Hi, the contractors who keep road embankments and dam faces for us still send people with brushcutters onto slopes where nobody should stand. I want a radio-controlled tracked mower for them, with the operator on safe ground. It has a petrol engine for the cutting and electric travel. We'd build about 300 a year.

It has to climb, traverse and park on 30 degrees, whichever way it points, and shut itself down at 45. Travel is 48 V and 3 kW, to suit the chargers we own, with at least 3 km/h. If the engine dies, it needs 12 minutes of driving to get itself off the bank. One pass should cut at least 650 mm, and the cutting height should be set from the remote, anywhere from 40 to 110 mm. Expect stones, stumps, humps, rain, dust and wet grass. It must meet ISO 5395, and the blades must stand still within 5 seconds of a stop command or a lost radio link.

It travels on a small trailer, so keep it within 1.35 m long, 1.35 m wide and 0.8 m high, and under 500 kg. People will drive it nose first into trees, so the front has to take a 1,000 N push. They'll also drag it from behind, so give them something to hold that takes a 400 N pull. Blades and batteries get changed in the field with hand tools.

The designer's answer:

**What a 30-degree bank asks**

I size the travel at the 500 kg limit. Gravity along the slope is 500 x 9.81 x 0.5 = 2,450 N. Rolling resistance, taken as a tenth of the ground load, adds 425 N, so each track pulls about 1,440 N. On a hump, half the machine may stand on one roller, which is 2,450 N. To stay upright sideways at 45 degrees, the centre of gravity must lie lower than half the track spacing.

**Finding room for the drives**

A 736 mm rotor needs a deck 780 mm wide, and the hull sides stand just outside it. With the sprockets low, the 352 mm long drives would reach straight through the deck. I raise the sprocket axis to 366 mm instead, which makes each track a triangle. The drives then lie crosswise above the deck, 240 mm apart at their tails. The price is a longer loop of 40 links and a pedestal under each gearbox. The tracks stand 1,030 mm apart.

Batteries alone would be simpler, but four 12 V 20 Ah blocks hold 960 Wh and weigh 25 kg. Each hour at 3 kW would take at least 78 kg of them. The engine therefore drives a 3 kW generator, and the blocks only buffer it and bring the machine home.

**The engine rides with the blades**

A hull-mounted engine would need a belt that follows the deck through 90 mm of height. I put the engine on the deck with the rotor on its crankshaft. The lift then carries about 105 kg.

At 2,450 rpm the tips run at pi x 0.736 x 2,450 / 60 = 94 m/s, under the 96 m/s I allow. The engine is rated at 11.8 kW, but at this speed 35 N m gives only 9 kW. The generator can take about 3.5 kW of that, so heavy growth on a steep climb calls for slower travel.

Two blades swing on hardened bushes, so they give way to a stump where a rigid bar would pass the blow to the crankshaft. Each 0.39 kg blade pulls 0.39 x 0.295 x 257² = 7.6 kN. A spigot in the carrier takes this pull, and the screw only clamps. The deck's rear wall reaches 12 mm below the blades. The front is open to tall grass behind a chain curtain.

A clutch with a brake would stop the blades alone, but it adds a wearing unit below the engine. I leave it out. At a stop the ignition is cut, and the regulator switches the generator onto a 0.68 ohm resistor, which brakes engine and blades together.

**Lifting level, and floating over humps**

A deck hinged at one end would tilt as it rises. Four 165 mm arms on two cross shafts keep it level, with tie rods holding the shafts in phase. They swing 34.3 degrees, which moves the cut from 125 to 35 mm.

The actuator works hardest at the top: 1,030 N x 164 mm / 97 mm = 1.7 kN, against 3 kN rated. Its screw is self-locking. Its pin runs in slotted levers, so a hump can push the deck up without loading the actuator. Two stops above the rear cranks end that travel just above the highest cut, so no float is left there.

**Drives and undercarriage**

Each 1.5 kW motor gives 4.8 N m x 35 x 0.9 = 151 N m at the sprocket. On its 105 mm pitch radius, the 500 kg case asks 151 N m, and the 400 kg this design is to weigh asks 121 N m. The brake on the motor's tail holds 8 x 35 = 280 N m, against 129 N m for 500 kg at 30 degrees.

At twice the rated torque a track pulls 2.9 kN, and this acts 43 mm outside the gearbox face. The supplier must confirm the output bearings for it.

Each beam is a 5 mm folded channel, open downward so that soil falls out. It holds an idler and three rollers, each on two 6204 bearings. In reverse the idler sees both strands, at most 5.8 kN. The rear roller can see more, because the ground load of a hump joins its two strands: √(4.9² + 4.5²) = 6.7 kN, or about 3.4 kN for each bearing. Their static rating is about 6.5 kN. Collared spacers keep soil off the seals, and grease enters through the axle's end.

There is no suspension, so a bump under one corner twists the hull. A 20 x 35 x 3 mm box tube behind the apron ties the 6 mm S355 sides together.

**Making 300 a year without large tools**

Castings or pressings would need tools for dozens of shapes. Nearly all the structure is laser-cut and folded S235, S355 or DC01, welded and powder-coated. This asks for constant thickness, real bend radii and open flanges. Hubs, rollers and pins are turned. Bearing seats in the idlers are bored after welding, when the distortion has happened.

The guard is bent tube. The hood shell is vacuum-formed ASA with 4 degrees of draft, the tank is rotationally moulded, and the two small louvred pods are printed.

I buy the engine, generator, geared motors, tracks, actuator, batteries and all electronics but the controller board.

**Wiring that moves with the deck**

Batteries and most of the electronics sit in a box across the tail, away from the blades. The main circuit uses 16 mm² cable through a 125 A fuse, a switch and a contactor. The motor, engine control and lift leads have keyed plugs, and the two starter leads pass through glands. The generator lead lies in one half turn, which swings as the deck rises.

The stop button opens the contactor coil and the driver enables, and also cuts the lift, the ignition and the regulator's run input. The controller does the same when the tilt switch opens at 45 degrees or the radio falls silent. A second tilt switch sits in the button's own circuit.

**Building and reaching it**

The hull is welded first. Wheels, drives and tracks follow, and then the complete deck goes in from below. Tank, guard, tail box and covers close the machine.

With its sprocket off and the deck, guard and tank tray out, a drive lifts out upward. The belt is reached through two covers under the deck. Batteries slide out at the rear once the box back is off and their clamping shelf is raised. A blade hangs on one M12 screw and nut, but the machine must be propped up to reach it.

**Check against the brief**

- Volume of 300 a year: the processes suit it, but the hours of cutting, folding and welding for each machine have yet to be worked out.
- Size: met within 1,350 x 1,350 x 800 mm, at about 1,223 mm long, 1,220 mm wide over the grease nipples and 686 mm high.
- Mass under 500 kg: met at the 400 kg design figure, to be weighed.
- 30 degrees: the torque for a straight climb is met at 400 kg, with 121 of 151 N m, but at 500 kg nothing is left over. The parking brake is met, with 129 of 280 N m. Turning on the slope, which draws on the motors' peak torque, grip, tipping and engine lubrication are to be tested. The engine's maker must first confirm its oil supply at this tilt.
- Shutdown at 45 degrees: to be tested, together with the controller's software. A single tilt switch would be a weak spot, because a fault in it or in the controller would leave the machine running. A second one therefore opens the stop button's circuit by itself, past the controller.
- 48 V and 3 kW: met for the travel. Without a charging socket, people would connect the charger at live terminals inside the tail box. The box therefore has a capped socket on its left wall, with a 10 A fuse, which charges with the main switch off. The chargers get plugs to match. These batteries are charged at 6 A, and the buyer has to confirm that the chargers can be set to that.
- 3 km/h: met with the engine running, 3,000 / 35 x 0.66 m = 57 m/min, or 3.4 km/h.
- 12 minutes on batteries: to be tested at half speed, and missed at full power. Full power takes at least 600 of 960 Wh, before the motors' losses, and lead batteries lose capacity at such currents. At 3,000 / 48 = 63 A they give about half, or 480 Wh. Lead blocks strong enough for full power do not fit between the motor drivers, so the controller halves the travel speed to 1.7 km/h once the engine stops. Even 500 kg on a 30-degree climb then takes 1,500 W x 0.2 h = 300 Wh, which leaves 180 Wh for the losses.
- Cut of 650 mm: met with 736 mm. Height of 40 to 110 mm: met with 35 to 125 mm.
- ISO 5395: tip speed isn't shown yet. The tips reach 96 m/s at 2,490 rpm, and a governor set to 2,450 can overshoot that when the load drops. The supplier must cap the no-load speed below it, or the set speed must come down. The standard's other clauses have still to be gone through. Thrown objects are to be tested, above all at the open front.
- Blades still within 5 s: to be tested. I expect about 4 s.
- 1,000 N at the front: the crossbar sees 1,000 x 322 / 4 / 1,587 mm³ = 51 MPa. Straight onto one rail, which bows out by 146 mm, the push gives about 100 MPa. S235 yields at 235 MPa. The single-screw feet and the welds are to be tested.
- 400 N at the rear: met for strength, but missed for dragging a dead machine. The handle tube sees 400 x 494 / 4 / 363 mm³ = 136 MPa in S235, and each M6 foot screw about 0.5 kN. But the brakes lock the tracks when the power is off, and they have no hand release, so a dead machine skids and does not roll. Each brake needs a hand release, worked from the handle, that closes when let go. The model does not have it yet, and the machine cannot go out without it. Its levers, which may lengthen the drives, the room between the drives' tails and the cables to the handle have to be worked out. The hand release is for level ground only, because on a 30-degree bank the machine pulls 400 x 9.81 x 0.5 = 1,960 N, far more than a person can hold. On the level, rolling takes a tenth of the weight, or 392 N, which leaves 8 N for the gearboxes' drag. A 400 N pull will therefore hardly move the machine. It also needs a hand winch and a towing eye on the hull to match, and neither is drawn so far.
- Stones, stumps and humps: to be tested. The blades give way, and so does the deck below its highest cut, but the unsprung hull takes every knock.
- Rain, dust and wet grass: to be tested. The plugs are IP67, but the box breathes through filters that need cleaning.
- Field changes with hand tools: met for the batteries, missed for the blades. These also need something to prop up the machine. It is to come with a hand jack and two locking stands, each able to carry 500 kg, but the model has neither these nor seats for them on the hull yet. Only 50 mm lies between the deck and each track, and the hull's side stands in it. Where the seats go, how high the stands are and how the machine stays put on them have to be worked out before anyone reaches under it, and the machine cannot go out until then.

design.py (build123d, millimetres) builds the pieces and their assembly, and ends with product, the parts list, where each made piece names the folder of its shop programs. Its other words: bodies: what moves as one, the first standing still; joins: how the copies of a body hold; joints: a tree, each at 0 in the pose drawn; stops: copies that meet at the end of a range; loops: pins that close a linkage; couples: gears, screws, belts and cables; rolls: how it runs on the floor; cables: drawn only; order: each copy with the way it comes from, and how far; show: about six seconds of the product at work; along: threaded on before the wire is fixed; yearly: how many are made in a year; spec: the ratings, loads, sizes and flows of such a product; drives: what moves each axis; tools: tool points with their payload. Part 1 of 5:

FILE: design.py
"""Radio-controlled tracked slope mower with a petrol engine and two electric track drives.

x runs to the machine's left, y from the nose to the tail, z up. The deck stands at its highest cut.
"""

import functools
import math

from build123d import *


# ---------------------------------------------------------------- sizes

SEAM = 0.05  # play of a fitted weld
EDGE_BREAK = 0.2  # brushed onto the cut edges of the large sheet pieces that a hand meets
CLEAR = {3: 3.4, 4: 4.5, 5: 5.5, 6: 6.6, 8: 9, 10: 11, 12: 13.5, 20: 21}  # clearance holes
CLINCH = {5: (6.4, 8.7, 2), 6: (8.7, 11, 4)}  # self-clinching nuts: hole, body and its height
FOAM_T, FOAM_GAP = 6, 4  # foam is drawn free, and squeezed by a third

# Tracks and wheels; places are (y, z)
TRACK_X, TRACK_W, LINKS = 515, 150, 40
BAND, TREAD, TREAD_DRAFT, TRACK_SEAM = 14, 16, 10, (14, 3, 2)  # the seams beside the middle strip: place, width and depth
GUIDE_H, GUIDE_IN, GUIDE_OUT = 20, 9, 22
IDLER, IDLER_R, IDLER_T = (10, 120), 90, 15
ROLLERS, ROLLER_R, ROLLER_W = [(322, 85), (588, 85), (862, 85)], 55, 96
SPROCKET, SPROCKET_R, TEETH, SPROCKET_T = (535, 366), 98, 11, 15
TOOTH_H, TOOTH_ROOT, TOOTH_TIP = 11, 31, 13
WHEEL_BEARING, BEARING_SPAN, SHOULDER_D = (20, 47, 14), 80, 41  # 6204-RS, the seal outward
BEARING_PRESS, BEARING_FLOAT = 0.02, 0.1  # seats N7, and deeper than the spacer asks, so that the axle nuts never load the balls
HUB_D, SPACER_D, SPACER_LEAD = 65, 28, 1
OUTER_COLLAR, INNER_COLLAR = (46, 1, 6), (39, 20, 32)  # diameter and both faces; they centre the spacers in the wheel, and the outer ones keep soil off the seals
STACK_PLAY = 0.3  # at each end of a wheel's spacers and of a post; the nuts draw the walls in
AXLE_D, AXLE_L, AXLE_THREAD, AXLE_FIT = 20, 184, 30, 0.03  # g6 once it is plated; nuts at 120 N m
GREASE_D, GREASE_DEPTH, GREASE_PORT = 6.8, 74, 22
BEAM_W, BEAM_T, BEAM_TOP, BEAM_BOTTOM = 130, 5, 190, 72
BEAM_IN = BEAM_W / 2 - BEAM_T
BEAM_NOSE, BEAM_ROOF = -10, (211, 735)
POSTS, POST_D = [(232, 88), (453, 88), (735, 88)], 22
FORK_T, FORK_H, FORK_BACK, FORK_BACK_T, FORK_BOLT, FORK_PLAY = 6, 60, 112, 10, 75, 0.5
TENSION_Y, TENSION_T, TENSION_Z, ROD_Z, ROD_L = 526, 12, (114, 178), 132, 440
SPANNER_WINDOW = ((-22, BEAM_W), (484, 524), (126, BEAM_TOP))  # x, y and z; the tension nuts lie here, under the cover
BEAM_COVER_T, BEAM_COVER_Y = 2, (438, 585)
BEAM_COVER_TOP, BEAM_COVER_SIDE = [(-20, 450), (6, 450), (32, 450), (-19, 570)], [(475, 133), (572, 133)]
PADS, PAD = [290, 660], (120, 50)
PEDESTAL_X, PEDESTAL_T = 478, 6
PEDESTAL = [(431, BEAM_TOP), (690, BEAM_TOP), (585, 432), (485, 432)]

# Track drive
MOTOR_OFFSET, MOTOR_RISE, DRIVE_RATIO = 98, 14, 35
NOSE_D, PILOT_D, DRIVE_PCD = 100, 55, 78
OUTPUT_D, OUTPUT_KEY = 30, (8, 7, 36)
SPROCKET_HUB = (490, 530)  # its two faces, in x
SPROCKET_BORE, SPROCKET_PCD, SPROCKET_FLANGE, SPROCKET_BOLTS = 48, 66, (84, 10), 5

# Hull
HULL_X, HULL_T, HULL_LIP, HULL_BEND = 430, 6, 36, 10
HULL_IN = HULL_X - HULL_T
NOSE_Y, TAIL_Y, TAIL_T = -105, 810, 4
HULL_TOP = [(NOSE_Y, 286), (47, 374), (385, 514), (675, 524), (TAIL_Y, 390)]
HULL_BOTTOM = [(TAIL_Y, 130), (190, 130), (150, 190), (NOSE_Y, 190)]
APRON_Y, APRON_TOP, APRON_BOTTOM, APRON_BACK, APRON_HALF, APRON_T = -130, 233, 184, -84, 393, 4
APRON_HOLES = [(x, 212) for x in range(-365, 366, 146)] + [(x, 193) for x in range(-340, 341, 170)]
MEMBER, MEMBER_Y = (20, 35, 3), -89  # box tube under the apron's ledge: width, height and wall
CHEEK_TIP, CHEEK_T = (246, NOSE_Y, 378), 3
SOCKET, SOCKET_AT, NOSE_SLOPE = (50, 35, 3, 45), (-38, 322), 30
TAIL_BOTTOM, TAIL_TOP, TAIL_LIP_Y = 190, 570, 738
TANK_Y, TRAY_Z, TRAY_T, TRAY_HALF, TRAY_LIP = 643, 482, 3, 390, 20
LEDGE, TRAY_BOLTS = (62, 90, 6), [(376, -28), (376, 28)]
CHAIN_RODS, CHAIN_Z, CHAIN_PITCH, STRANDS = (-112, TAIL_Y + TAIL_T + 26), 203, 18.5, (41, 37)
CHAIN_LINK, CHAIN_DROP = (3, 32, 8), 26
CHAIN_LUGS = [[gap * CHAIN_PITCH / 2 for gap in (-count, -13, 13, count)] for count in STRANDS]

# Guard
TUBE_D, TUBE_WALL, HOOP_R, RAIL_R = 32, 2.5, 56, 200
HOOP_FOOT, HOOP_CORNER = Vector(305, -110, 275), Vector(206, -139.5, 430)
BAR_Y, BAR_Z, BAR_HALF, BAR_CAP = 776, 592, 277, (6, 5)
RAIL = [Vector(161, HOOP_CORNER.Y, HOOP_CORNER.Z), Vector(328, 178, 563), Vector(240, BAR_Y, BAR_Z)]
HANDLE_D, HANDLE_WALL, HANDLE_R, HANDLE_HALF, HANDLE_AT = 18, 2, 30, 247, (820, 629)
VENT = 6  # lets the air out of a tube that is welded shut
COPE = 0.25  # a coped tube end is cut this much wider than the tube that it meets
TAB, TAB_HOLE, TAB_CLEAR = (30, 36, 6), 24, 8  # the covers' holes take up the welded frame's errors
FOOT_PLATE, BAR_FOOT, BAR_FOOT_X, BAR_BOLT_Y, BAR_BOLT_SPAN = (44, 34, 4), (46, 46, 6), 190, 790, 24
GRILLE_T, GRILLE_AHEAD, GRILLE_PITCH, GRILLE_HOLE = 2, 10, (15, 13), 8
HINGE, HINGE_X, KNUCKLE, KNUCKLE_BORE, LUG_T = (-115, 464), 111, (22, 30), 8.3, 5
LATCH, LATCH_X, LATCH_LEAN, LATCH_BALL, LATCH_SHANK, LATCH_EYE = (BAR_Y, BAR_Z + 28), 172, 42, 62, 11, (14, 16)

# Shoulder covers and hood; a roof is two planes (a point, rise along x, rise along y) and the round between them
COVER_T, MESH_T, COVER_X, COVER_VIEW = 1.5, 1, 425, 14
SHOULDER_ROOF = (((COVER_X, 44, 466), -0.22, 0.48), ((COVER_X, 158, 521), -0.22, 0.057), 450)
SHOULDER_TIP, SHOULDER_LOW, SHOULDER_CREASE = (258, -128), (2, 352), [(COVER_X, 715), (298, 756)]
SHOULDER_TAIL = (775, 528)
SHOULDER_EDGE = [(206, -112), (338, 172, 140), (266, 748)]
WINDOWS = [[(317, 36), (335, 92), (401, 127), (405, 90)], [(360, 142), (361, 189), (401, 221), (408, 170)],
           [(359, 251), (351, 300), (397, 331), (402, 285)], [(348, 350), (340, 393), (396, 430), (401, 386)],
           [(338, 435), (329, 474), (396, 522), (401, 481)], [(325, 520), (317, 563), (396, 620), (401, 575)],
           [(313, 612), (308, 650), (398, 698), (401, 668)]]
SIDE_VENT = [(53, 380), (75, 445), (120, 468), (200, 497), (354, 508)]
SHOULDER_TABS, MESH_SCREWS, SIDE_SCREWS = (-14, 322, 668), [(306, 734), (378, 712)], [(28, 383), (746, 507)]
POD = [(-200, -6), (-20, -6), (-54, -71), (-178, -41)]
POD_SCREWS, POD_SLOTS = [(-187, -13), (-32, -13), (-58, -62), (-172, -35)], 12
POD_PANEL = [(-170, -16), (-44, -16), (-63, -53), (-161, -31)]
HOOD_ROOF = (((0, -20, 484), 0, 0.45), ((0, 396, 578), 0, 0.05), 450)
SURROUND_EDGE = [(155, -110, 6), (306, 176, 190), (220, 756, 8)]
RECESS, RECESS_DEPTH = [(89, -20), (182, 108), (201, 290)], 10
SHELL_OPENING = [(199, 300), (235.5, 398), (210.5, 729.5, 18)]  # behind the recess, 1.5 clear of the shell
HOOD_TOP, HOOD_SHEET, HOOD_WALL, HOOD_DRAFT = 666, 4, 2.8, 4
HOOD_RIM = Plane((0, 25, 505), x_dir=(1, 0, 0), z_dir=(0, -0.09, 1))
HOOD_PLAN = [(0, 22), (100, 36), (236, 398), (210, 732), (0, 732)]  # corners of its rim
PLATEAU, TAIL_LEAN = (187, 226, 695), 30  # half width, front and rear edge; lean of the face behind it
INTAKE, INTAKE_R, INTAKE_BACK, INTAKE_FIELD = (0, 405), 160, 657, 135
FILLER, FILLER_D = (108, 614), 86
BUFFER_X, BUFFER_Y = 150, 746
HOOD_TABS, HOOD_TAB_DROP, HOOD_TAB_T = [(1, 330), (2, 470), (2, 650), (3, BUFFER_X)], 15, 4  # wall, and y or x along it
FRAME_T, FRAME_EDGE = 4, [(148, -104, 6), (297, 176, 180), (253, 490, 4), (240, 490, 4), (243, 398, 60), (208, 292, 60), (189, 105, 20), (93, -27, 12)]
KEEPER_Z, KEEPER_T, KEEPER_TOE, BACKING_T = 623, 2.5, 9, 4
LATCH_SEAT, LATCH_DRAW, KEEPER_TIP = LATCH_BALL - 7.8, 5, (12, 30)  # the latch is drawn free, and its keeper stretches it; the fork's tips turn up
STRUT_X, STRUT_BASE, STRUT_TOP, HOOD_OPEN = -166, (-68, 258), (60, 490), 70

# Deck, lift and cutter
DECK_HALF, DECK_SIDE_T, DECK_T, DECK_TOP, DECK_BOTTOM, DECK_Y = 384, 6, 5, 184, 100, (-95, 775)
SKIRT_DROP = 12  # of the deck's rear wall below the blades; ISO 5395 asks for 3
SHAFTS, ARM, ARM_DIP, ARM_SWING, TIE_ARM = [(110, 311), (765, 245)], 165, 5, 34.3, 60
SHAFT_D, SHAFT_WALL, SHAFT_HALF = 35, 6, 410
CRANK_T, CRANK_HUB, CRANK_EYE, TIE_T, TIE_W, STOP_GAP, STOP_REACH = 10, 30, 18, 8, 36, 2, 120
LINK_PIN, LINK_THREAD, LINK_HEAD, LINK_BUSH, LINK_PLAY = 16, 12, (22, 5), (22, 9, 28, 3), 0.5
LINK_GAP = LINK_BUSH[3] + LINK_PLAY
CRANK_X = DECK_HALF + DECK_SIDE_T + LINK_GAP
PIVOT_D, BUSH, BOSS = 20, (25, 20, 32, 3), (46, 4, 40, 16)
PIVOT_HEAD, HEAD_SEAT, CIRCLIP = (30, 2.5), -2, (31.4, 1.3)  # the groove for a DIN 472 circlip 30 x 1.2
ACTUATOR_X, ACTUATOR_L, ACTUATOR_PIN, TONGUE_T, TONGUE_L = 358, 245, 10, 8, 62
LEVER, LEVER_ANGLE, LEVER_T, LEVER_GAP = 110, 62, 6, 25
CRANK_Y, GENERATOR_Y, STOOL_TOP, STOOL_T, STOOL_HALF, STOOL_Y = 385, 630, 230, 6, 140, (255, 700)
ENGINE_BOLTS = [(x, CRANK_Y + y) for x in (-90, 90) for y in (-90, 90)]
GENERATOR_BOLTS, GENERATOR_FOOT, BELT_SLACK, BELT_TAKE_UP = [(-90, GENERATOR_Y), (90, GENERATOR_Y)], 22, 20, 10
EYE_BOLT, DRAW_LUG_Y, DRAW_LUG_T = (20, 12, 80), 694, 6  # the eye's diameter and width, and the length (DIN 444)
BELT_HATCH, BELT_COVER, BELT_COVER_T = (106, 278, 690), (128, 258, 710), 3  # half width, front and rear edge
BELT_COVER_SCREWS = [(20, 268), (117, 290), (117, 484), (117, 678), (20, 700)]
CRANK_D, CRANK_KEY, CRANK_SHOULDER, CRANK_END = 25.4, (6.35, 6.35, 50), 222, 150  # one-inch keyed engine shaft
GENERATOR_SHAFT, GENERATOR_KEY = 17, (5, 5, 20)
BELT_Z, PULLEY_HALF, HUB_PULLEY, GENERATOR_PULLEY = 204, 10, 128, 86
GROOVE = (12.7, 13.5, 18)  # SPA and XPA groove: width, depth, flank angle
SWATH, CUT_HEIGHT, BLADE_T, BLADE_W, BLADE_PIVOT = 736, 125, 6, 70, 240
CARRIER_T, CARRIER_PCD, CARRIER_PILOT, BLADE_BUSH, BUSH_SPIGOT = 8, 62, 36, (24, 38, 6), (16, 7.5)
BLADE_PLAY = 0.4  # above and below
CARRIER_Z = CUT_HEIGHT + BLADE_T + BLADE_PLAY
PILOT_END = CARRIER_Z - 0.5  # the centre bolt clamps the hub; its washer only backs up the carrier's screws
BAFFLE_R, BAFFLE_T, BAFFLE_H, BAFFLE_ARC = 376, 3, 74, (14, 62)
MUFFLER, MUFFLER_BOLTS = (15, 10, 250), [(-80, -52), (110, -52), (-80, 72), (110, 72)]
PIPE_D, PIPE_WALL, PIPE_R, PIPE_FLANGE_T, PIPE_BOLT = 28, 1.5, 56, 6, 26
PIPE = [Vector(156, MUFFLER[1], 232), Vector(240, MUFFLER[1], 232), Vector(380, 860, 202)]
PIPE_MOUNT, PIPE_TAB, PIPE_NOTCH = (25, 25), (20, 45, 3), (372, 48, 232)  # the notch in the tail plate: middle, width and top
PUMP_AT, PUMP_SPAN, PUMP_FOOT = (-140, -20, 95), 32, 4  # on the engine
TANK, TANK_WALL, NECK, OUTLET_D, STRAP_Y = (360, 122, 143), 4, (42, 25), 14, 674

# Control box
BOX_HALF, BOX_T, BOX_FLOOR, BOX_BACK = 345, 2.5, 218, 1055
BOX_FRONT, BOX_REAR = TAIL_Y + TAIL_T, BOX_BACK - BOX_T
BACK_SCREWS = [(s * x, z) for s in (1, -1) for x, z in ((330, 250), (330, 368), (110, BOX_FLOOR - 11))]
LID_TOP, LID_SLOPE, LID_LIP = 530, 28, 20
BOX_BOLTS, LID_SCREWS, SHELF_SCREWS = [(325, 310), (325, 490)], (50, 235), [(886, 414), (966, 414)]
BATTERY, BATTERY_Y, BATTERY_X = (77, 181, 167), 940, [77.5 * k for k in range(-2, 3)]
BATTERY_Z = BOX_FLOOR + BOX_T + 2
SHELF_Y, SHELF_T, SHELF_FLANGES, SHELF_LIPS, SHELF_LIFT = (830, 992), 2.5, (868, 982), (40, 20), 6
FOAM_PAD = (336, 36, 5)
SHELF_TOP = BATTERY_Z + BATTERY[2] + FOAM_GAP + SHELF_T
BOARD, BOARD_AT, BOARD_HOLES, STANDOFF = (140, 100, 1.6), (-10, 895), [(x, y) for x in (-65, 65) for y in (-45, 45)], 8
DRIVER_AT, DRIVER_HOLES = (275, 950), [(x, y) for x in (-35, 35) for y in (-78, 78)]
SHELF_UNITS = {"Contactor": ((135, 880), 34), "Main fuse": ((255, 955), 44), "Shunt": ((135, 955), 44), "Precharge resistor": ((255, 905), 31),
               "Receiver": ((-170, 880), 31), "Tilt sensor": ((-170, 945), 31), "Starter fuse": ((-275, 945), 44),
               "Control fuse": ((-90, 968), 24), "Gauge fuse": ((30, 968), 24),
               "Tilt switch": ((-275, 870), 31), "Charging fuse": ((255, 865), 24)}  # place, and half the span of two studs
LID_UNITS = {"Stop button": ((-260, 80), 22.5), "Main switch": ((230, 75), 22.5), "Battery gauge": ((0, 165), 52.5), "Antenna": ((-170, 215), 10.5),
             "Beacon": ((-54, 43), 16.5)}  # place and hole
GLAND_PITCH = 1.5
GLANDS = {"starter plus": (-262, 445), "starter minus": (-225, 445)}
CONNECTORS = {"Power": (32, 36, 28), "Signal": (20, 22, 16), "Charging": (20, 22, 16)}  # the threads in the panel and of the coupling ring, and the bore
CHARGING_AT = (940, 345)  # on the box's left wall
PHASE_SOCKET, HALL_SOCKET = (260, 315), (202, 335)  # each drive has one for its phases, and one for its Hall sensors and brake
POWER_SOCKETS = {"left drive": PHASE_SOCKET, "right drive": (-PHASE_SOCKET[0], PHASE_SOCKET[1])}
SIGNAL_SOCKETS = {"engine": (-95, 450), "lift": (95, 478), "left drive": HALL_SOCKET, "right drive": (-HALL_SOCKET[0], HALL_SOCKET[1])}
REGULATOR_Z, REGULATOR_HOLES, TERMINALS = 350, [(x, y) for x in (-104, 104) for y in (-45, 45)], (90, 24, 38)  # its terminal block: width, height, and place above its middle
RESISTOR_AT, RESISTOR_HOLES = (310, 345), [(x, y) for x in (-143, 143) for y in (-25, 25)]
PLUGS = {"supply": (-46, 40), "fan": (-26, 42), "receiver": (-63, -14), "tilt": (-63, 10), "tilt switch": (-63, -30), "stop": (-52, -43), "engine": (-27, -43),
         "right drive": (0, -43), "left drive": (22, -43), "beacon": (42, -43), "contactor": (63, -22), "lift": (60, 4), "height": (63, 30),
         "regulator": (34, 43)}  # on the board
FAN_AT, FAN_HOLES, FAN_BORE = (-265, 325), [(x, z) for x in (-35.75, 35.75) for z in (-35.75, 35.75)], 76
LOUVRE, LOUVRE_SEAT, FILTER_T = (96, 12), 3, 5

X, Y, Z = Vector(1, 0, 0), Vector(0, 1, 0), Vector(0, 0, 1)
ON_BASE = (Align.CENTER, Align.CENTER, Align.MIN)
HANGING = (Align.CENTER, Align.CENTER, Align.MAX)


# ---------------------------------------------------------------- drawing aids

def polar(radius, angle, centre=(0, 0)):
    return centre[0] + radius * math.cos(math.radians(angle)), centre[1] + radius * math.sin(math.radians(angle))


def ring_of(diameter, count, start=0, centre=(0, 0)):
    return [polar(diameter / 2, start + 360 * k / count, centre) for k in range(count)]


def contour(points, radii):
    """A closed wire through points, each corner rounded by its radius."""
    edges, ends = [], []
    for before, corner, after, radius in zip([points[-1], *points], points, [*points[1:], points[0]], radii):
        a, b = (before - corner).normalized(), (after - corner).normalized()
        half = math.radians(a.get_angle(b)) / 2
        back = radius / math.tan(half) if radius else 0
        crown = corner + (a + b).normalized() * (radius / math.sin(half) - radius) if radius else None
        ends.append((corner + a * back, crown, corner + b * back))
    for (start, crown, end), following in zip(ends, [*ends[1:], ends[0]]):
        if crown is not None:
            edges.append(Edge.make_three_point_arc(start, crown, end))
        if (following[0] - end).length > 1e-6:
            edges.append(Edge.make_line(end, following[0]))
    return Wire(edges)


def outline(corners, radius=0, holes=()):
    """A face from corners (u, v) or (u, v, corner radius)."""
    if sum(a[0] * b[1] - a[1] * b[0] for a, b in zip(corners, [*corners[1:], corners[0]])) < 0:
        corners = corners[::-1]
    return Face(contour([Vector(c[0], c[1]) for c in corners], [c[2] if len(c) > 2 else radius for c in corners]), list(holes))


def both_sides(half):
    """The corners of a half outline, and their mirror images in reverse."""
    return [*half, *((-c[0], *c[1:]) for c in reversed(half) if c[0])]


def inside(point, corners):
    """How far a point lies inside a convex outline."""
    sides = list(zip(corners, [*corners[1:], corners[0]]))
    turn = math.copysign(1, sum(a[0] * b[1] - a[1] * b[0] for a, b in sides))
    return min(turn * ((b[0] - a[0]) * (point[1] - a[1]) - (b[1] - a[1]) * (point[0] - a[0])) / math.dist(a[:2], b[:2]) for a, b in sides)


def honeycomb(pitch, reach, centre=(0, 0)):
    count = int(reach / pitch / 0.866) + 1
    return [(centre[0] + (i + j % 2 / 2) * pitch, centre[1] + j * pitch * 0.866) for j in range(-count, count + 1) for i in range(-count, count + 1)]


def hex_hole(across):
    return outline(ring_of(across / 0.866, 6, 30))


def round_hole(diameter):
    return Face(Wire.make_circle(diameter / 2))


def rounds(spots, diameter):
    return [Wire.make_circle(diameter / 2, Plane((*spot, 0))) for spot in spots]


def belt_path(wheels):
    """Arcs and straights round wheels (centre, radius), counter-clockwise."""
    normals = []
    for (a, ra), (b, rb) in zip(wheels, [*wheels[1:], wheels[0]]):
        normals.append(math.degrees(math.atan2(b[1] - a[1], b[0] - a[0]) - math.acos((ra - rb) / math.dist(a, b))))
    edges = []
    for k, ((centre, radius), (following, next_radius)) in enumerate(zip(wheels, [*wheels[1:], wheels[0]])):
        start, sweep_angle = normals[k - 1], (normals[k] - normals[k - 1]) % 360
        edges.append(Edge.make_three_point_arc(*(polar(radius, start + sweep_angle * f, centre) for f in (0, 0.5, 1))))
        edges.append(Edge.make_line(polar(radius, normals[k], centre), polar(next_radius, normals[k], following)))
    return edges


def round_wheels(wheels):
    return Face(Wire(belt_path(wheels)))


def folded(facets, thickness, radius=None):
    """One sheet from facets of its outside, with true bends. The first facet runs counter-clockwise as seen from
    outside; each further one starts with the edge along which it hangs on an earlier one. Corners are (x, y, z[, r])."""
    radius = radius or thickness
    sheets = [[(Vector(*tuple(c)[:3]), (*tuple(c), 0)[3]) for c in facet] for facet in facets]
    middles = [sum((p for p, _ in sheet), Vector()) / len(sheet) for sheet in sheets]
    normals = [sum((a[0].cross(b[0]) for a, b in zip(sheets[0], sheets[0][1:] + sheets[0][:1])), Vector()).normalized()]

    def set_back(sheet, origin, way):
        kept = []
        for (p, r), (q, _) in zip(sheet, sheet[1:] + sheet[:1]):
            u, v = (p - origin).dot(way), (q - origin).dot(way)
            if u > -1e-6:
                kept.append((p, r))
            if min(u, v) < -1e-6 and max(u, v) > 1e-6:
                kept.append((p + (q - p) * (u / (u - v)), 0))
        return kept

    bends = []
    for child, ((a, _), (b, _), *_) in enumerate(sheets[1:], 1):
        along = (b - a).normalized()
        parent = next(k for k in reversed(range(child)) if max(abs((p - middles[k]).dot(normals[k])) for p in (a, b)) < 1e-4)
        inward, onward = (((m - a) - along * (m - a).dot(along)).normalized() for m in (middles[parent], middles[child]))
        axis, angle = onward.cross(inward).normalized(), 180 - inward.get_angle(onward)
        normals.append(normals[parent].rotate(Axis((0, 0, 0), axis), angle))
        skin = radius + thickness if onward.dot(normals[parent]) < 0 else -radius
        back = abs(skin) * math.tan(math.radians(angle) / 2)
        sheets[parent] = set_back(sheets[parent], a + inward * back, inward)
        sheets[child] = set_back(sheets[child], a + onward * back, onward)
        bends.append((parent, child, a, along, inward, onward, back, skin, axis, angle))
    solids = [Solid.extrude(Face(contour(*map(list, zip(*sheet)))), normal * -thickness) for sheet, normal in zip(sheets, normals)]
    for parent, child, a, along, inward, onward, back, skin, axis, angle in bends:
        spans = [[(p - a).dot(along) for p, _ in sheets[k] if abs((p - a).dot(way) - back) < 1e-4] for k, way in ((parent, inward), (child, onward))]
        p, q = (a + inward * back + along * s for s in (max(map(min, spans)), min(map(max, spans))))
        edge = Face(Wire.make_polygon([p, q, q - normals[parent] * thickness, p - normals[parent] * thickness]))
        solids.append(Solid.revolve(edge, angle, Axis(p - normals[parent] * skin, axis)))
    return solids[0].fuse(*solids[1:], tol=1e-5).clean()


def channel(section, low, high, thickness, radius=None):
    """A section (y, z) of a sheet's outside, drawn clockwise, from x = low to high."""
    return folded([[(high, *a), (low, *a), (low, *b), (high, *b)][::1 if k else -1] for k, (a, b) in enumerate(zip(section, section[1:]))], thickness, radius)


def drill(diameter, spots, way=Z, depth=10):
    """Holes in the part that is being built, reaching depth to both sides of each spot."""
    with Locations(*(Plane(Vector(spot), z_dir=way) for spot in spots)):
        Cylinder(diameter / 2, 2 * depth, mode=Mode.SUBTRACT)


def turned(profile):
    """A solid of revolution about z from corners (radius, z)."""
    return Solid.revolve(Plane.XZ * outline(profile), 360, Axis.Z)


def rod(diameter, start, end):
    way = Vector(end) - Vector(start)
    return Solid.make_cylinder(diameter / 2, way.length, Plane(start, z_dir=way))


def block(x, y, z):
    return Solid.make_box(x[1] - x[0], y[1] - y[0], z[1] - z[0], Plane((x[0], y[0], z[0])))


def cut_edges(thickness):
    """Where the sheet that is being built was cut, but for round holes: each edge, with the normals of the sheet and of the cut."""
    walls = faces().filter_by(lambda face: face.area < 0.6 * thickness * sum(edge.length for edge in face.edges()))
    wall_at = {edge: wall for wall in walls for edge in wall.edges() if not edge.is_closed}
    rims = [(edge, face.normal_at(edge @ 0), wall_at[edge].normal_at(edge @ 0)) for face in faces() - walls for edge in face.edges() if edge in wall_at]
    return [(edge, up, out) for edge, up, out in rims if up.dot(out) < 0.7]


def break_edges(thickness, size):
    """Chamfers the cut edges of a flat or rolled sheet; a size of 0 leaves them as they come from the laser."""
    if size:
        chamfer([edge for edge, _, _ in cut_edges(thickness)], size)


def break_flange_edges(thickness, size):
    """The same on a folded sheet: a wedge is swept along each edge, and runs out in the reliefs of the bends."""
    if size:
        wedges = [(Wire.make_polygon([edge @ 0 + way * size for way in (up - 2 * out, out - 2 * up, up + out)]), edge) for edge, up, out in cut_edges(thickness)]
        add([Solid.sweep(Face(wedge), edge) for wedge, edge in wedges], mode=Mode.SUBTRACT)


def perforate(hole, places, thickness, size):
    """A field of holes in the sheet that is being built, from places on its outer face; there their edges are broken by size."""
    punch = Solid.extrude(Pos(0, 0, 0.5) * hole, Z * -(thickness + 1))
    if size:
        head = Solid.extrude(Pos(0, 0, -2 * size) * hole.scale(1 + 4 * size / hole.bounding_box().size.X), Z * 5 * size)
        punch += head.chamfer(3 * size, None, head.edges().group_by(Axis.Z)[0])
    with Locations(*places):
        add(punch, clean=False, mode=Mode.SUBTRACT)


def other_hand(part):
    with BuildPart() as mirrored:
        add(part)
        mirror(about=Plane.YZ, mode=Mode.REPLACE)
    return mirrored.part


def slope_plane(point, rise_x, rise_y):
    return Plane(point, x_dir=(1, 0, rise_x), z_dir=(-rise_x, -rise_y, 1))


def roof_point(roof, x, y):
    return Vector(x, y, min(p[2] + rise_x * (x - p[0]) + rise_y * (y - p[1]) for p, rise_x, rise_y in roof[:2]))


def roof_skin(roof, top, bottom):
    """The layer from top to bottom beneath a roof."""
    front, rear = (slope_plane(*plane) for plane in roof[:2])
    axis = front.z_dir.cross(rear.z_dir).normalized()
    ahead, behind = (plane.z_dir.cross(axis) * math.copysign(1, plane.z_dir.cross(axis).Y) for plane in (front, rear))
    ridge = front.origin + ahead * ((rear.origin - front.origin).dot(rear.z_dir) / ahead.dot(rear.z_dir))
    down = (front.z_dir + rear.z_dir) / (1 + front.z_dir.dot(rear.z_dir))
    lines = [[ridge - ahead * 500 - front.z_dir * d, ridge - down * d, ridge + behind * 750 - rear.z_dir * d] for d in (top, bottom)]
    section = contour([p - axis * 450 for p in lines[0] + lines[1][::-1]], [0, roof[2] - top, 0, 0, roof[2] - bottom, 0])
    return Solid.extrude(Face(section), axis * 900)


COVER_PLANE = Plane.XY.rotated((COVER_VIEW, 0, 0))  # the rolled covers' outlines are drawn square to their mean slope


def on_cover(roof, corners):
    """Corners in plan, carried to a roof and from there to the cover plane."""
    return [(*tuple(COVER_PLANE.to_local_coords(roof_point(roof, *c[:2])))[:2], *c[2:]) for c in corners]


def on_skin(skin, spots):
    """Places on a rolled sheet's outer face, from spots in the cover plane."""
    hits = (skin.find_intersection_points(Axis(COVER_PLANE.from_local_coords(spot), COVER_PLANE.z_dir))[-1] for spot in spots)
    return [at(point, normal, Y.cross(normal)) for point, normal in hits]


def at(point, z=Z, x=None):
    return Plane(Vector(point), x_dir=x, z_dir=z).location


def flip(vector):
    return Vector(-vector.X, vector.Y, vector.Z)


def twin(*places):
    """Each place on the left side, then each on the right."""
    return [*places, *(at(flip(p.position), flip(Plane(p).z_dir), flip(Plane(p).x_dir)) for p in places)]


def upright(x, centre=(0, 0), angle=0):
    """The place of a plate that is drawn in (y, z) and grows along +x."""
    return at((x, *centre), X, (0, *polar(1, angle)))


def uprights(x, thickness, centre=(0, 0), angle=0):
    return [upright(x, centre, angle), upright(-x - thickness, centre, angle)]


def lifted(places, height):
    return [place * Pos(0, 0, height) for place in places]


def beneath(places, depth):
    return [place * Pos(0, 0, -depth) * Rot(180, 0, 0) for place in places]


def heading(a, b):
    return math.degrees(math.atan2(b[1] - a[1], b[0] - a[0]))


# ---------------------------------------------------------------- undercarriage

def track_wheels(grow):
    return [(IDLER, IDLER_R + grow), (ROLLERS[-1], ROLLER_R + grow), (SPROCKET, SPROCKET_R + grow)]


SPROCKET_PHASE = MOTOR_RISE + 2 * 360 / TEETH  # one tooth stands in the middle of the track's wrap


def track_stations(shift):
    """A plane on the track's inner face at each link: x across the track, y along it, z outward."""
    line = Wire(belt_path(track_wheels(BAND / 2)))
    first = line.param_at_point(polar(SPROCKET_R + BAND / 2, SPROCKET_PHASE, SPROCKET))
    stations = []
    for k in range(LINKS):
        point, along = (f((first + (k + shift) / LINKS) % 1) for f in (line.position_at, line.tangent_at))
        out = along.cross(Z)
        stations.append(Plane(point - out * BAND / 2, x_dir=Z, z_dir=out))
    return stations


def make_track():
    """Rubber track 150 x 60 x 40: forked tread blocks beside a middle strip, two rows of guide lugs, and a pocket for each tooth between the steel cores."""
    tread = [(17, -1), (26, -1), (26, -15), (42, -15), (46, -2), (61, 9), (74, 9), (74, 27), (54, 27), (35, 16), (17, 16)]
    root, (seam, seam_width, seam_depth) = 5, TRACK_SEAM
    feet = [outline([(side * u, v) for u, v in tread]).outer_wire() for side in (1, -1)]
    draft = (TREAD + root) * math.tan(math.radians(TREAD_DRAFT))
    blocks = [Pos(0, -6, BAND - root) * Solid.make_loft([foot, Pos(0, 0, TREAD + root) * foot.offset_2d(-draft, Kind.INTERSECTION)], True) for foot in feet]
    guides = [Solid.make_loft([Pos(side * (GUIDE_IN + GUIDE_OUT) / 2, 0, z) * Wire.make_rect(w, l) for z, w, l in ((3, GUIDE_OUT - GUIDE_IN, 32), (-GUIDE_H, 7, 14))], True) for side in (1, -1)]
    core = block((-12, 12), (-11, 11), (BAND - 3, BAND + 3))
    pocket = block((-GUIDE_IN + 0.5, GUIDE_IN - 0.5), (-17, 17), (-4, BAND - 2.5))
    with BuildPart() as track:
        with BuildSketch():
            add(round_wheels(track_wheels(BAND)))
            add(round_wheels(track_wheels(0)), mode=Mode.SUBTRACT)
        extrude(amount=TRACK_W / 2, both=True)
        with BuildSketch(Plane.XY.offset(seam), Plane.XY.offset(-seam)):
            add(round_wheels(track_wheels(BAND + 1)))
            add(round_wheels(track_wheels(BAND - seam_depth)), mode=Mode.SUBTRACT)
        extrude(amount=seam_width / 2, both=True, mode=Mode.SUBTRACT)
        add([station * solid for station in track_stations(0.5) for solid in (*blocks, *guides, core)])
        add([station * pocket for station in track_stations(0)], mode=Mode.SUBTRACT)
        with BuildSketch():
            add(round_wheels(track_wheels(BAND + TREAD - 0.05)))
        extrude(amount=TRACK_W, both=True, mode=Mode.INTERSECT)
    return track.part


@functools.cache
def make_track_beam_left(edge_break=EDGE_BREAK):
    """A channel that is open downward; x = 0 is the track's middle."""
    half, (roof_front, roof_back) = BEAM_W / 2, BEAM_ROOF
    slot = AXLE_D + 1
    wall = [(roof_front, BEAM_TOP), (roof_back, BEAM_TOP), (roof_back + 22, BEAM_TOP - 10), (830, 158, 40), (884, 118, 30), (884, 62, 20), (830, 62, 20), (810, BEAM_BOTTOM, 20),
            *((y + reach, z, 20) for y, _ in ROLLERS[1::-1] for reach, z in ((36, BEAM_BOTTOM), (15, 63), (-15, 63), (-36, BEAM_BOTTOM))),
            (BEAM_NOSE, BEAM_BOTTOM, 5), (BEAM_NOSE, 166, 5), (40, BEAM_TOP)]
    with BuildPart() as beam:
        add(folded([[(-half, roof_front, BEAM_TOP), (half, roof_front, BEAM_TOP), (half, roof_back, BEAM_TOP), (-half, roof_back, BEAM_TOP)],
                    *([(x, *corner) for corner in wall] for x in (half, -half))], BEAM_T))
        with BuildSketch(Plane.YZ):
            with Locations(((BEAM_NOSE + 160) / 2, IDLER[1])):
                SlotOverall(200, slot)
            with Locations(*ROLLERS):
                Circle(slot / 2)
            with Locations(*POSTS):
                Circle(CLEAR[10] / 2)
        extrude(amount=half, both=True, mode=Mode.SUBTRACT)
        window = block(*SPANNER_WINDOW)
        add(window.fillet(5, window.edges().filter_by(Axis.X).group_by(Axis.Z)[0]), mode=Mode.SUBTRACT)
        drill(5, [(x, y, BEAM_TOP) for x, y in BEAM_COVER_TOP])
        drill(5, [(half, *spot) for spot in BEAM_COVER_SIDE], X)
        break_flange_edges(BEAM_T, edge_break)
    return beam.part


def make_track_beam_right(edge_break=EDGE_BREAK):
    return other_hand(make_track_beam_left(edge_break))


@functools.cache
def make_beam_cover_left():
    side, top, (front, back) = BEAM_W / 2 + BEAM_COVER_T, BEAM_TOP + BEAM_COVER_T, BEAM_COVER_Y
    with BuildPart() as cover:
        add(folded([[(-30, front, top, 3), (side, front, top), (side, back, top), (-30, back, top, 3)],
                    [(side, front, top), (side, back, top), (side, back, 120, 4), (side, front + 20, 120, 4)]], BEAM_COVER_T, 4))
        drill(6, [(x, y, top) for x, y in BEAM_COVER_TOP])
        drill(6, [(side, *spot) for spot in BEAM_COVER_SIDE], X)
    return cover.part


def make_beam_cover_right():
    return other_hand(make_beam_cover_left())


def make_beam_pad():
    with BuildPart() as pad:
        with BuildSketch():
            RectangleRounded(*PAD, 5)
        extrude(amount=TRACK_X - BEAM_W / 2 - HULL_X)
    return pad.part


def make_tension_plate():
    """The tension nuts bear on it; the origin is on the rod."""
    with BuildPart() as plate:
        with BuildSketch():
            add(outline(both_sides([(BEAM_IN - SEAM, z - ROD_Z) for z in TENSION_Z]), 1))
            Circle(CLEAR[12] / 2, mode=Mode.SUBTRACT)
        extrude(amount=TENSION_T)
    return plate.part


def make_fork_cheek():
    """The idler's fork slides between the beam's walls; the origin is on the axle."""
    with BuildPart() as cheek:
        with BuildSketch():
            add(outline([(FORK_BACK - FORK_BACK_T, -FORK_H / 2), (FORK_BACK - FORK_BACK_T, FORK_H / 2), (-34, FORK_H / 2, 24), (-34, -FORK_H / 2, 24)]))
            with Locations((0, 0), (FORK_BOLT, 0)):
                Circle(AXLE_D / 2 + 0.25, mode=Mode.SUBTRACT)
        extrude(amount=FORK_T)
    return cheek.part


def make_fork_back():
    with BuildPart() as back:
        with BuildSketch():
            RectangleRounded(2 * (BEAM_IN - FORK_PLAY - 2), FORK_H, 2)
            with Locations((0, ROD_Z - IDLER[1])):
                Circle(6, mode=Mode.SUBTRACT)
        extrude(amount=FORK_BACK_T)
    return back.part


def bearing_bore(half):
    """Both seats of a wheel, from +z to -z, each with a lead-in and a shoulder."""
    seat, shoulder = (WHEEL_BEARING[1] - BEARING_PRESS) / 2, BEARING_SPAN / 2 - WHEEL_BEARING[2] - BEARING_FLOAT
    side = [(seat + 1, half), (seat, half - 1), (seat, shoulder), (SHOULDER_D / 2, shoulder)]
    return side + [(r, -z) for r, z in reversed(side)]


ROLLER_WAIST = (GUIDE_OUT + 3, ROLLER_R - GUIDE_H - 3)  # half width and radius where the guide lugs pass


def make_roller():
    half, (gap, waist) = ROLLER_W / 2, ROLLER_WAIST
    rim = [(ROLLER_R - 2, half), (ROLLER_R, half - 2), (ROLLER_R, gap), (waist, gap)]
    with BuildPart() as roller:
        with BuildSketch(Plane.XZ):
            add(outline(bearing_bore(half) + [(r, -z) for r, z in rim] + rim[::-1]))
        revolve(axis=Axis.Z)
    return roller.part


def make_idler_hub():
    half, r = ROLLER_W / 2, HUB_D / 2 - 0.1
    with BuildPart() as hub:
        with BuildSketch(Plane.XZ):
            add(outline(bearing_bore(half) + [(r - 1, -half), (r, 1 - half), (r, half - 1), (r - 1, half)]))
        revolve(axis=Axis.Z)
    return hub.part


def make_idler_disc():
    with BuildPart() as disc:
        with BuildSketch():
            Circle(IDLER_R)
            Circle(HUB_D / 2 + 0.1, mode=Mode.SUBTRACT)
            with PolarLocations(59, 6):
                Circle(14, mode=Mode.SUBTRACT)
        extrude(amount=IDLER_T)
    return disc.part


def make_axle():
    """M20 at both ends, with a grease way from the outer end to the room between the bearings."""
    half = AXLE_L / 2
    with BuildPart() as axle:
        Cylinder((AXLE_D - AXLE_FIT) / 2, AXLE_L)
        chamfer(axle.edges().filter_by(GeomType.CIRCLE), 1.5)
        with Locations((0, 0, half)):
            Cylinder(4, 10, align=HANGING, mode=Mode.SUBTRACT)
            Cylinder(GREASE_D / 2, GREASE_DEPTH, align=HANGING, mode=Mode.SUBTRACT)
        drill(3, [(6, 0, GREASE_PORT)], X, 6)
    return axle.part


def sleeve(outside, bore, length):
    with BuildPart() as part:
        Cylinder(outside / 2, length, align=ON_BASE)
        Cylinder(bore / 2, length, align=ON_BASE, mode=Mode.SUBTRACT)
        chamfer(part.edges().filter_by(GeomType.CIRCLE).filter_by(lambda e: e.radius > (outside + bore) / 4), 0.5)
    return part.part


SPACER_BORE, BEARING_GAP = AXLE_D + 0.5, BEARING_SPAN - 2 * WHEEL_BEARING[2]
ROLLER_SPACER = BEAM_IN - STACK_PLAY - BEARING_SPAN / 2
IDLER_SPACER = ROLLER_SPACER - FORK_PLAY - FORK_T


def spacer_profile(length, collar):
    """Corners (radius, z) of a spacer's outside, from its top to z = 0."""
    r, (diameter, low, high) = SPACER_D / 2, collar
    rim = diameter / 2
    return [(r - 0.5, length), (r, length - 0.5), (r, high), (rim - 0.5, high), (rim, high - 0.5), (rim, low + 0.5), (rim - 0.5, low), (r, low), (r, 0.5), (r - 0.5, 0)]


def wheel_spacer(length, collar):
    r = SPACER_BORE / 2
    with BuildPart() as spacer:
        with BuildSketch(Plane.XZ):
            add(outline([*spacer_profile(length, collar), (r + SPACER_LEAD, 0), (r, SPACER_LEAD), (r, length - SPACER_LEAD), (r + SPACER_LEAD, length)]))
        revolve(axis=Axis.Z)
    return spacer.part


def make_bearing_spacer():
    with BuildPart() as spacer:
        add(wheel_spacer(BEARING_GAP, INNER_COLLAR))
        drill(4, [(0, 0, BEARING_GAP / 2 + z) for z in (-GREASE_PORT, GREASE_PORT)], X, SPACER_D)
    return spacer.part


def make_roller_spacer():
    return wheel_spacer(ROLLER_SPACER, OUTER_COLLAR)


def make_idler_spacer():
    return wheel_spacer(IDLER_SPACER, OUTER_COLLAR)


POST_HALF, POST_THREAD, POST_DRILL = BEAM_IN - STACK_PLAY, 20, 26


def make_beam_post():
    with BuildPart() as post:
        Cylinder(POST_D / 2, 2 * POST_HALF)
        chamfer(post.edges().filter_by(GeomType.CIRCLE), 0.5)
        drill(10, [(0, 0, z) for z in (-POST_HALF, POST_HALF)], Z, POST_THREAD)
        drill(8.5, [(0, 0, z) for z in (-POST_HALF, POST_HALF)], Z, POST_DRILL)
    return post.part


def make_sprocket():
    root, tip = SPROCKET_R - 4, SPROCKET_R + TOOTH_H
    with BuildPart() as sprocket:
        with BuildSketch():
            Circle(SPROCKET_R)
            with PolarLocations(0, TEETH):
                add(outline([(root, -TOOTH_ROOT / 2), (tip, -TOOTH_TIP / 2, 4), (tip, TOOTH_TIP / 2, 4), (root, TOOTH_ROOT / 2)]))
            Circle(SPROCKET_BORE / 2, mode=Mode.SUBTRACT)
            with PolarLocations(SPROCKET_PCD / 2, SPROCKET_BOLTS):
                Circle(5.5, mode=Mode.SUBTRACT)
            for k in range(SPROCKET_BOLTS):
                SlotArc(Edge.make_circle(65, Plane.XY, 72 * k + 20, 72 * k + 52), 28, mode=Mode.SUBTRACT)
        extrude(amount=SPROCKET_T)
    return sprocket.part


SPROCKET_SEAT = TRACK_X - SPROCKET_T / 2 - SPROCKET_HUB[0]  # from the hub's inner face to the sprocket


def keyway(bore, key):
    """Width, and depth from the axis, of a hub's keyway (DIN 6885)."""
    return key[0], bore / 2 + key[1] / 2 - 0.2


def cut_keyway(bore, key):
    width, depth = keyway(bore, key)
    Box(depth, width, 600, align=(Align.MIN, Align.CENTER, Align.CENTER), mode=Mode.SUBTRACT)


def make_sprocket_hub():
    length, (flange, thick), r = SPROCKET_HUB[1] - SPROCKET_HUB[0], SPROCKET_FLANGE, SPROCKET_BORE / 2 - 0.15
    with BuildPart() as hub:
        with BuildSketch(Plane.XZ):
            add(outline([(OUTPUT_D / 2 + 0.5, 0), (r - 1, 0), (r, 1), (r, SPROCKET_SEAT - thick), (flange / 2, SPROCKET_SEAT - thick), (flange / 2, SPROCKET_SEAT), (r, SPROCKET_SEAT),
                         (r, length - 1), (r - 1, length), (OUTPUT_D / 2 + 0.5, length), (OUTPUT_D / 2, length - 0.5), (OUTPUT_D / 2, 0.5)]))
        revolve(axis=Axis.Z)
        drill(10, [(*spot, SPROCKET_SEAT) for spot in ring_of(SPROCKET_PCD, SPROCKET_BOLTS)], Z, thick)
        cut_keyway(OUTPUT_D, OUTPUT_KEY)
    return hub.part


END_WASHER = (40, 12, 6)


def ring(outside, bore, thickness):
    with BuildPart() as part:
        with BuildSketch():
            Circle(outside / 2)
            Circle(bore / 2, mode=Mode.SUBTRACT)
        extrude(amount=thickness)
    return part.part


def make_end_washer():
    return ring(*END_WASHER)


DRIVE_BOLTS = ring_of(DRIVE_PCD, 4, 45 + MOTOR_RISE, SPROCKET)


@functools.cache
def make_pedestal_left():
    """Stands on the track beam and carries the gearbox's flange."""
    with BuildPart() as pedestal:
        a, b, c, d = (Vector(PEDESTAL_X, *corner) + Z * SEAM for corner in PEDESTAL)
        back = X * (HULL_X + SEAM - PEDESTAL_X)
        wings = [(p + (q - p) * 0.04, p + (q - p) * 0.92) for p, q in ((b, c), (a, d))]
        add(folded([[a, b, c, d], *([p, q, q + back, p + back] for p, q in wings)], PEDESTAL_T, 8))
        drill(PILOT_D + 0.3, [(PEDESTAL_X, *SPROCKET)], X)
        drill(CLEAR[10], [(PEDESTAL_X, *spot) for spot in DRIVE_BOLTS], X)
    return pedestal.part


def make_pedestal_right():
    return other_hand(make_pedestal_left())


# ---------------------------------------------------------------- hull

@functools.cache
def make_hull_side_left(edge_break=EDGE_BREAK):
    top = [Vector(HULL_X, *corner) for corner in HULL_TOP]
    lips = [(a + (b - a).normalized() * 5, b - (b - a).normalized() * 5) for a, b in zip(top[1:], top[2:])]
    with BuildPart() as side:
        add(folded([[(HULL_X, *corner) for corner in reversed(HULL_TOP + HULL_BOTTOM)],
                    *([a, b, b - X * HULL_LIP, a - X * HULL_LIP] for a, b in lips)], HULL_T, HULL_BEND))
        drill(NOSE_D + 2, [(HULL_X, *SPROCKET)], X)
        drill(BOSS[2] + 0.3, [(HULL_X, *shaft) for shaft in SHAFTS], X)
        break_flange_edges(HULL_T, edge_break)
    return side.part


def make_hull_side_right(edge_break=EDGE_BREAK):
    """Carries the brake resistor, and spreads its heat."""
    with BuildPart() as side:
        add(other_hand(make_hull_side_left(edge_break)))
        drill(5, [(-HULL_X, RESISTOR_AT[0] + y, RESISTOR_AT[1] + z) for y, z in RESISTOR_HOLES], X)
    return side.part


def make_apron(edge_break=EDGE_BREAK):
    """The beam across the nose: a face, a ledge and two swept-back ends."""
    end = HULL_IN - 1
    with BuildPart() as apron:
        add(folded([[(-APRON_HALF, APRON_Y, APRON_BOTTOM), (APRON_HALF, APRON_Y, APRON_BOTTOM), (APRON_HALF, APRON_Y, APRON_TOP), (-APRON_HALF, APRON_Y, APRON_TOP)],
                    [(6 - APRON_HALF, APRON_Y, APRON_TOP), (APRON_HALF - 6, APRON_Y, APRON_TOP), (APRON_HALF - 6, APRON_Y + 8, APRON_TOP), (HULL_IN - SEAM, NOSE_Y + 4, APRON_TOP), (HULL_IN - SEAM, NOSE_Y + 21, APRON_TOP),
                     (SEAM - HULL_IN, APRON_BACK, APRON_TOP), (SEAM - HULL_IN, NOSE_Y + 4, APRON_TOP), (6 - APRON_HALF, APRON_Y + 8, APRON_TOP)],
                    *([(s * APRON_HALF, APRON_Y, APRON_BOTTOM + 6), (s * APRON_HALF, APRON_Y, APRON_TOP - 9), (s * end, NOSE_Y - 3, APRON_TOP - 9), (s * end, NOSE_Y - 3, APRON_BOTTOM + 6)] for s in (1, -1))], APRON_T))
        drill(CLEAR[10], [(s * HOOP_FOOT.X, HOOP_FOOT.Y, APRON_TOP) for s in (1, -1)])
        with BuildSketch(Plane((-end, NOSE_Y - 3, CHAIN_Z), x_dir=(APRON_HALF - end, NOSE_Y - 3 - APRON_Y, 0), z_dir=(NOSE_Y - 3 - APRON_Y, end - APRON_HALF, 0))):
            SlotOverall(44, 8)  # the chain rod goes in here
        extrude(amount=APRON_T, mode=Mode.SUBTRACT)
        break_flange_edges(APRON_T, edge_break)
        perforate(round_hole(5.5), [at((x, APRON_Y, z), -Y) for x, z in APRON_HOLES], APRON_T, edge_break)
    return apron.part


MEMBER_HALF = HULL_IN - SEAM
MEMBER_VENT = (0, 0, -MEMBER[1] / 2)


def make_cross_member():
    """Ties the hull's sides against twist. Its ends are welded first, and then the back edge of the apron's ledge along it"""
    width, height, wall = MEMBER
    with BuildPart() as member:
        with BuildSketch(Plane.YZ):
            RectangleRounded(width, height, 2 * wall)
            RectangleRounded(width - 2 * wall, height - 2 * wall, wall, mode=Mode.SUBTRACT)
        extrude(amount=MEMBER_HALF, both=True)
        drill(VENT, [MEMBER_VENT], Z, 2 * wall)
    return member.part


@functools.cache
def make_cheek_left():
    corner, back = (Vector(HULL_IN - SEAM, *spot) for spot in HULL_TOP[:2])
    tip, low = Vector(CHEEK_TIP), APRON_TOP + SEAM
    with BuildPart() as cheek:
        add(folded([[tip, corner, back, tip + (back - corner) * 0.5 + (corner - tip) * 0.25],
                    [tip, corner, (corner.X, NOSE_Y, low), (338, NOSE_Y, low), (338, NOSE_Y, 288, 8), (318, NOSE_Y, 288, 4), (tip.X + 6, NOSE_Y, tip.Z - 16)]], CHEEK_T))
        split(bisect_by=Plane.YZ.offset(corner.X), keep=Keep.BOTTOM)
    return cheek.part


def make_cheek_right():
    return other_hand(make_cheek_left())


def make_socket():
    width, depth, wall, length = SOCKET
    with BuildPart() as socket:
        with BuildSketch():
            RectangleRounded(depth, width, 2 * wall)
            RectangleRounded(depth - 2 * wall, width - 2 * wall, wall, mode=Mode.SUBTRACT)
        extrude(amount=length)
    return socket.part


BAR_BOLTS = [(s * BAR_FOOT_X + x * BAR_BOLT_SPAN / 2, BAR_BOLT_Y) for s in (1, -1) for x in (1, -1)]

def make_tail_plate(edge_break=EDGE_BREAK):
    """Closes the hull behind the drives, and carries the control box and the guard's rear bar."""
    wide = HULL_IN - SEAM
    half = [(wide, TAIL_BOTTOM), (wide, 378), (BOX_HALF + 6, 400, 10), (BOX_HALF + 6, 520, 10), (250, TAIL_TOP - 14, 0), (235, TAIL_TOP)]
    with BuildPart() as plate:
        add(folded([[(x, BOX_FRONT, *rest) for x, *rest in reversed(both_sides(half))],
                    [(-225, BOX_FRONT, TAIL_TOP), (225, BOX_FRONT, TAIL_TOP), (225, TAIL_LIP_Y, TAIL_TOP, 6), (-225, TAIL_LIP_Y, TAIL_TOP, 6)]], TAIL_T))
        drill(CLEAR[8], [(s * x, TAIL_Y, z) for x, z in BOX_BOLTS for s in (1, -1)], Y)
        drill(CONNECTORS["Signal"][0] + 0.5, [(x, TAIL_Y, z) for x, z in (GLANDS | SIGNAL_SOCKETS).values()], Y)
        drill(CONNECTORS["Power"][0] + 0.5, [(x, TAIL_Y, z) for x, z in POWER_SOCKETS.values()], Y)
        drill(5, [(x, TAIL_Y, REGULATOR_Z + z) for x, z in REGULATOR_HOLES], Y)
        with BuildSketch(Plane.XZ.offset(-BOX_FRONT)):
            with Locations((0, REGULATOR_Z + TERMINALS[2])):
                RectangleRounded(TERMINALS[0] + 2, TERMINALS[1] + 2, 3)
            with Locations((PIPE_NOTCH[0], TAIL_BOTTOM)):
                SlotOverall(2 * (PIPE_NOTCH[2] - TAIL_BOTTOM), PIPE_NOTCH[1], rotation=90)
        extrude(amount=TAIL_T, mode=Mode.SUBTRACT)
        with BuildSketch(Plane.XY.offset(TAIL_TOP)):
            with Locations(*BAR_BOLTS):
                SlotOverall(12, 7.5, rotation=90)
        extrude(amount=-TAIL_T, mode=Mode.SUBTRACT)
        drill(4, [(s * BUFFER_X, BUFFER_Y, TAIL_TOP) for s in (1, -1)])
        break_flange_edges(TAIL_T, edge_break)
    return plate.part


STRAP_BOLT_X = TANK[0] / 2 + 20


def make_tank_tray():
    """The tank stands between its lips. It is screwed in, and the drives come out past it."""
    front, back = (TANK_Y + side * (TANK[1] / 2 + 1 + TRAY_T) for side in (-1, 1))
    low, top = TRAY_Z - TRAY_T, TRAY_Z + TRAY_LIP
    with BuildPart() as tray:
        add(channel([(back, top), (back, low), (front, low), (front, top)], -TRAY_HALF, TRAY_HALF, TRAY_T))
        drill(CLINCH[6][0], [(s * STRAP_BOLT_X, STRAP_Y, TRAY_Z) for s in (1, -1)])
        drill(7.5, [(s * x, TANK_Y + y, TRAY_Z) for x, y in TRAY_BOLTS for s in (1, -1)])
    return tray.part


def make_tray_ledge():
    """Welded to the hull's side by its edge at x = 0."""
    reach, length, thickness = LEDGE
    with BuildPart() as ledge:
        with BuildSketch():
            add(outline([(0, -length / 2), (0, length / 2), (-reach, length / 2, 8), (-reach, -length / 2, 8)]))
            with Locations(*((x - HULL_IN + SEAM, y) for x, y in TRAY_BOLTS)):
                Circle(3, mode=Mode.SUBTRACT)
        extrude(amount=thickness)
    return ledge.part


def lug(width, reach, hole, thickness):
    """An eye that stands on its edge at y = 0."""
    with BuildPart() as part:
        with BuildSketch():
            add(outline(both_sides([(width / 2, 0), (width / 2, reach + width / 2, width / 2 - 1)])))
            with Locations((0, reach)):
                Circle(hole / 2, mode=Mode.SUBTRACT)
        extrude(amount=thickness)
    return part.part


def make_chain_lug():
    return lug(18, CHAIN_DROP - SEAM, CLEAR[6], 4)


def edge_distance(point, a, b):
    return ((b[0] - a[0]) * (point[1] - a[1]) - (b[1] - a[1]) * (point[0] - a[0])) / math.dist(a, b)


SIDE_TAB_REACH = [edge_distance(SIDE_SCREWS[0], *HULL_TOP[:2]) - 2.9, edge_distance(SIDE_SCREWS[1], *HULL_TOP[3:]) + 0.38]  # on the cheek, and on the lip's bend


def make_front_side_tab():
    return lug(20, SIDE_TAB_REACH[0], 6, TAB[2])


def make_rear_side_tab():
    return lug(24, SIDE_TAB_REACH[1], 6, TAB[2])


def make_strut_foot():
    y, z = STRUT_BASE
    with BuildPart() as foot:
        with BuildSketch():
            add(outline([(-112 - y, APRON_TOP - z), (APRON_BACK - y, APRON_TOP - z), (16, -8, 10), (6, 16, 10), (-112 - y, APRON_TOP + 10 - z, 3)]))
            Circle(4.1, mode=Mode.SUBTRACT)
        extrude(amount=5)
    return foot.part


# ---------------------------------------------------------------- guard

HOOP = [flip(HOOP_FOOT), flip(HOOP_CORNER), HOOP_CORNER, HOOP_FOOT]
LEG = (HOOP_CORNER - HOOP_FOOT).normalized()
HOOP_PLANE = Plane((0, HOOP_CORNER.Y, HOOP_CORNER.Z), x_dir=X, z_dir=X.cross(LEG))  # z points ahead


def bent_tube(points, radius, diameter=TUBE_D, wall=TUBE_WALL):
    with BuildPart() as tube:
        with BuildLine() as path:
            FilletPolyline(*points, radius=radius)
        with BuildSketch(Plane(points[0], z_dir=points[1] - points[0])):
            Circle(diameter / 2)
            Circle(diameter / 2 - wall, mode=Mode.SUBTRACT)
        sweep(path=path.wire())
    return tube.part


RAIL_RISE = heading(tuple(RAIL[0])[1:], tuple(RAIL[1])[1:])
HOOP_VENTS = [Vector(s * (RAIL[0].X + 6), HOOP_CORNER.Y, HOOP_CORNER.Z) + Vector(0, *polar(TUBE_D / 2, RAIL_RISE)) for s in (1, -1)]


def make_hoop():
    with BuildPart() as hoop:
        add(bent_tube(HOOP, HOOP_R))
        drill(VENT, HOOP_VENTS, (0, *polar(1, RAIL_RISE)), 6)
    return hoop.part


@functools.cache
def make_rail_left():
    with BuildPart() as rail:
        add(bent_tube(RAIL, RAIL_R))
        drill(TUBE_D + COPE, [RAIL[0], RAIL[-1]], X, 45)
    return rail.part


def make_rail_right():
    return other_hand(make_rail_left())


STUB_Z = APRON_TOP + FOOT_PLATE[2]
STUB_L, STUB_MITRE, STUB_THREAD = HOOP_FOOT.Z - STUB_Z - SEAM, LEG.get_angle(Z), 16


def make_hoop_stub():
    with BuildPart() as stub:
        Cylinder(TUBE_D / 2, 2 * STUB_L, align=ON_BASE)
        split(bisect_by=slope_plane((0, 0, STUB_L), -math.tan(math.radians(STUB_MITRE)), 0), keep=Keep.BOTTOM)
        drill(10, [(0, 0, 0)], Z, STUB_THREAD)
        drill(8.5, [(0, 0, 0)], Z, STUB_THREAD + 5)
    return stub.part


def make_foot_plate():
    with BuildPart() as plate:
        with BuildSketch():
            RectangleRounded(*FOOT_PLATE[:2], 4)
            Circle(CLEAR[10] / 2, mode=Mode.SUBTRACT)
        extrude(amount=FOOT_PLATE[2])
    return plate.part


HANDLE_WAY = Vector(0, HANDLE_AT[0] - BAR_Y, HANDLE_AT[1] - BAR_Z).normalized()
HANDLE = [Vector(-HANDLE_HALF, BAR_Y, BAR_Z) + HANDLE_WAY * 10, Vector(-HANDLE_HALF, *HANDLE_AT), Vector(HANDLE_HALF, *HANDLE_AT), Vector(HANDLE_HALF, BAR_Y, BAR_Z) + HANDLE_WAY * 10]
BAR_VENTS = [(Vector(s * x, 0, 0) + way * TUBE_D / 2, way) for s in (1, -1) for x, way in ((HANDLE_HALF, HANDLE_WAY), (RAIL[2].X + 2, -Y))]


def make_rear_bar():
    with BuildPart() as bar:
        with BuildSketch(Plane.YZ):
            Circle(TUBE_D / 2)
            Circle(TUBE_D / 2 - TUBE_WALL, mode=Mode.SUBTRACT)
        extrude(amount=BAR_HALF, both=True)
        for spot, way in BAR_VENTS:
            drill(VENT, [spot], way, 6)
    return bar.part


def make_bar_cap():
    with BuildPart() as cap:
        Cylinder(TUBE_D / 2, BAR_CAP[0], align=ON_BASE)
        fillet(cap.edges().sort_by(Axis.Z)[-1], BAR_CAP[1])
    return cap.part


def make_bar_foot():
    with BuildPart() as foot:
        with BuildSketch():
            with Locations((0, -12)):
                RectangleRounded(*BAR_FOOT[:2], 4)
            with GridLocations(BAR_BOLT_SPAN, 1, 2, 1):
                Circle(3, mode=Mode.SUBTRACT)
        extrude(amount=BAR_FOOT[2])
    return foot.part
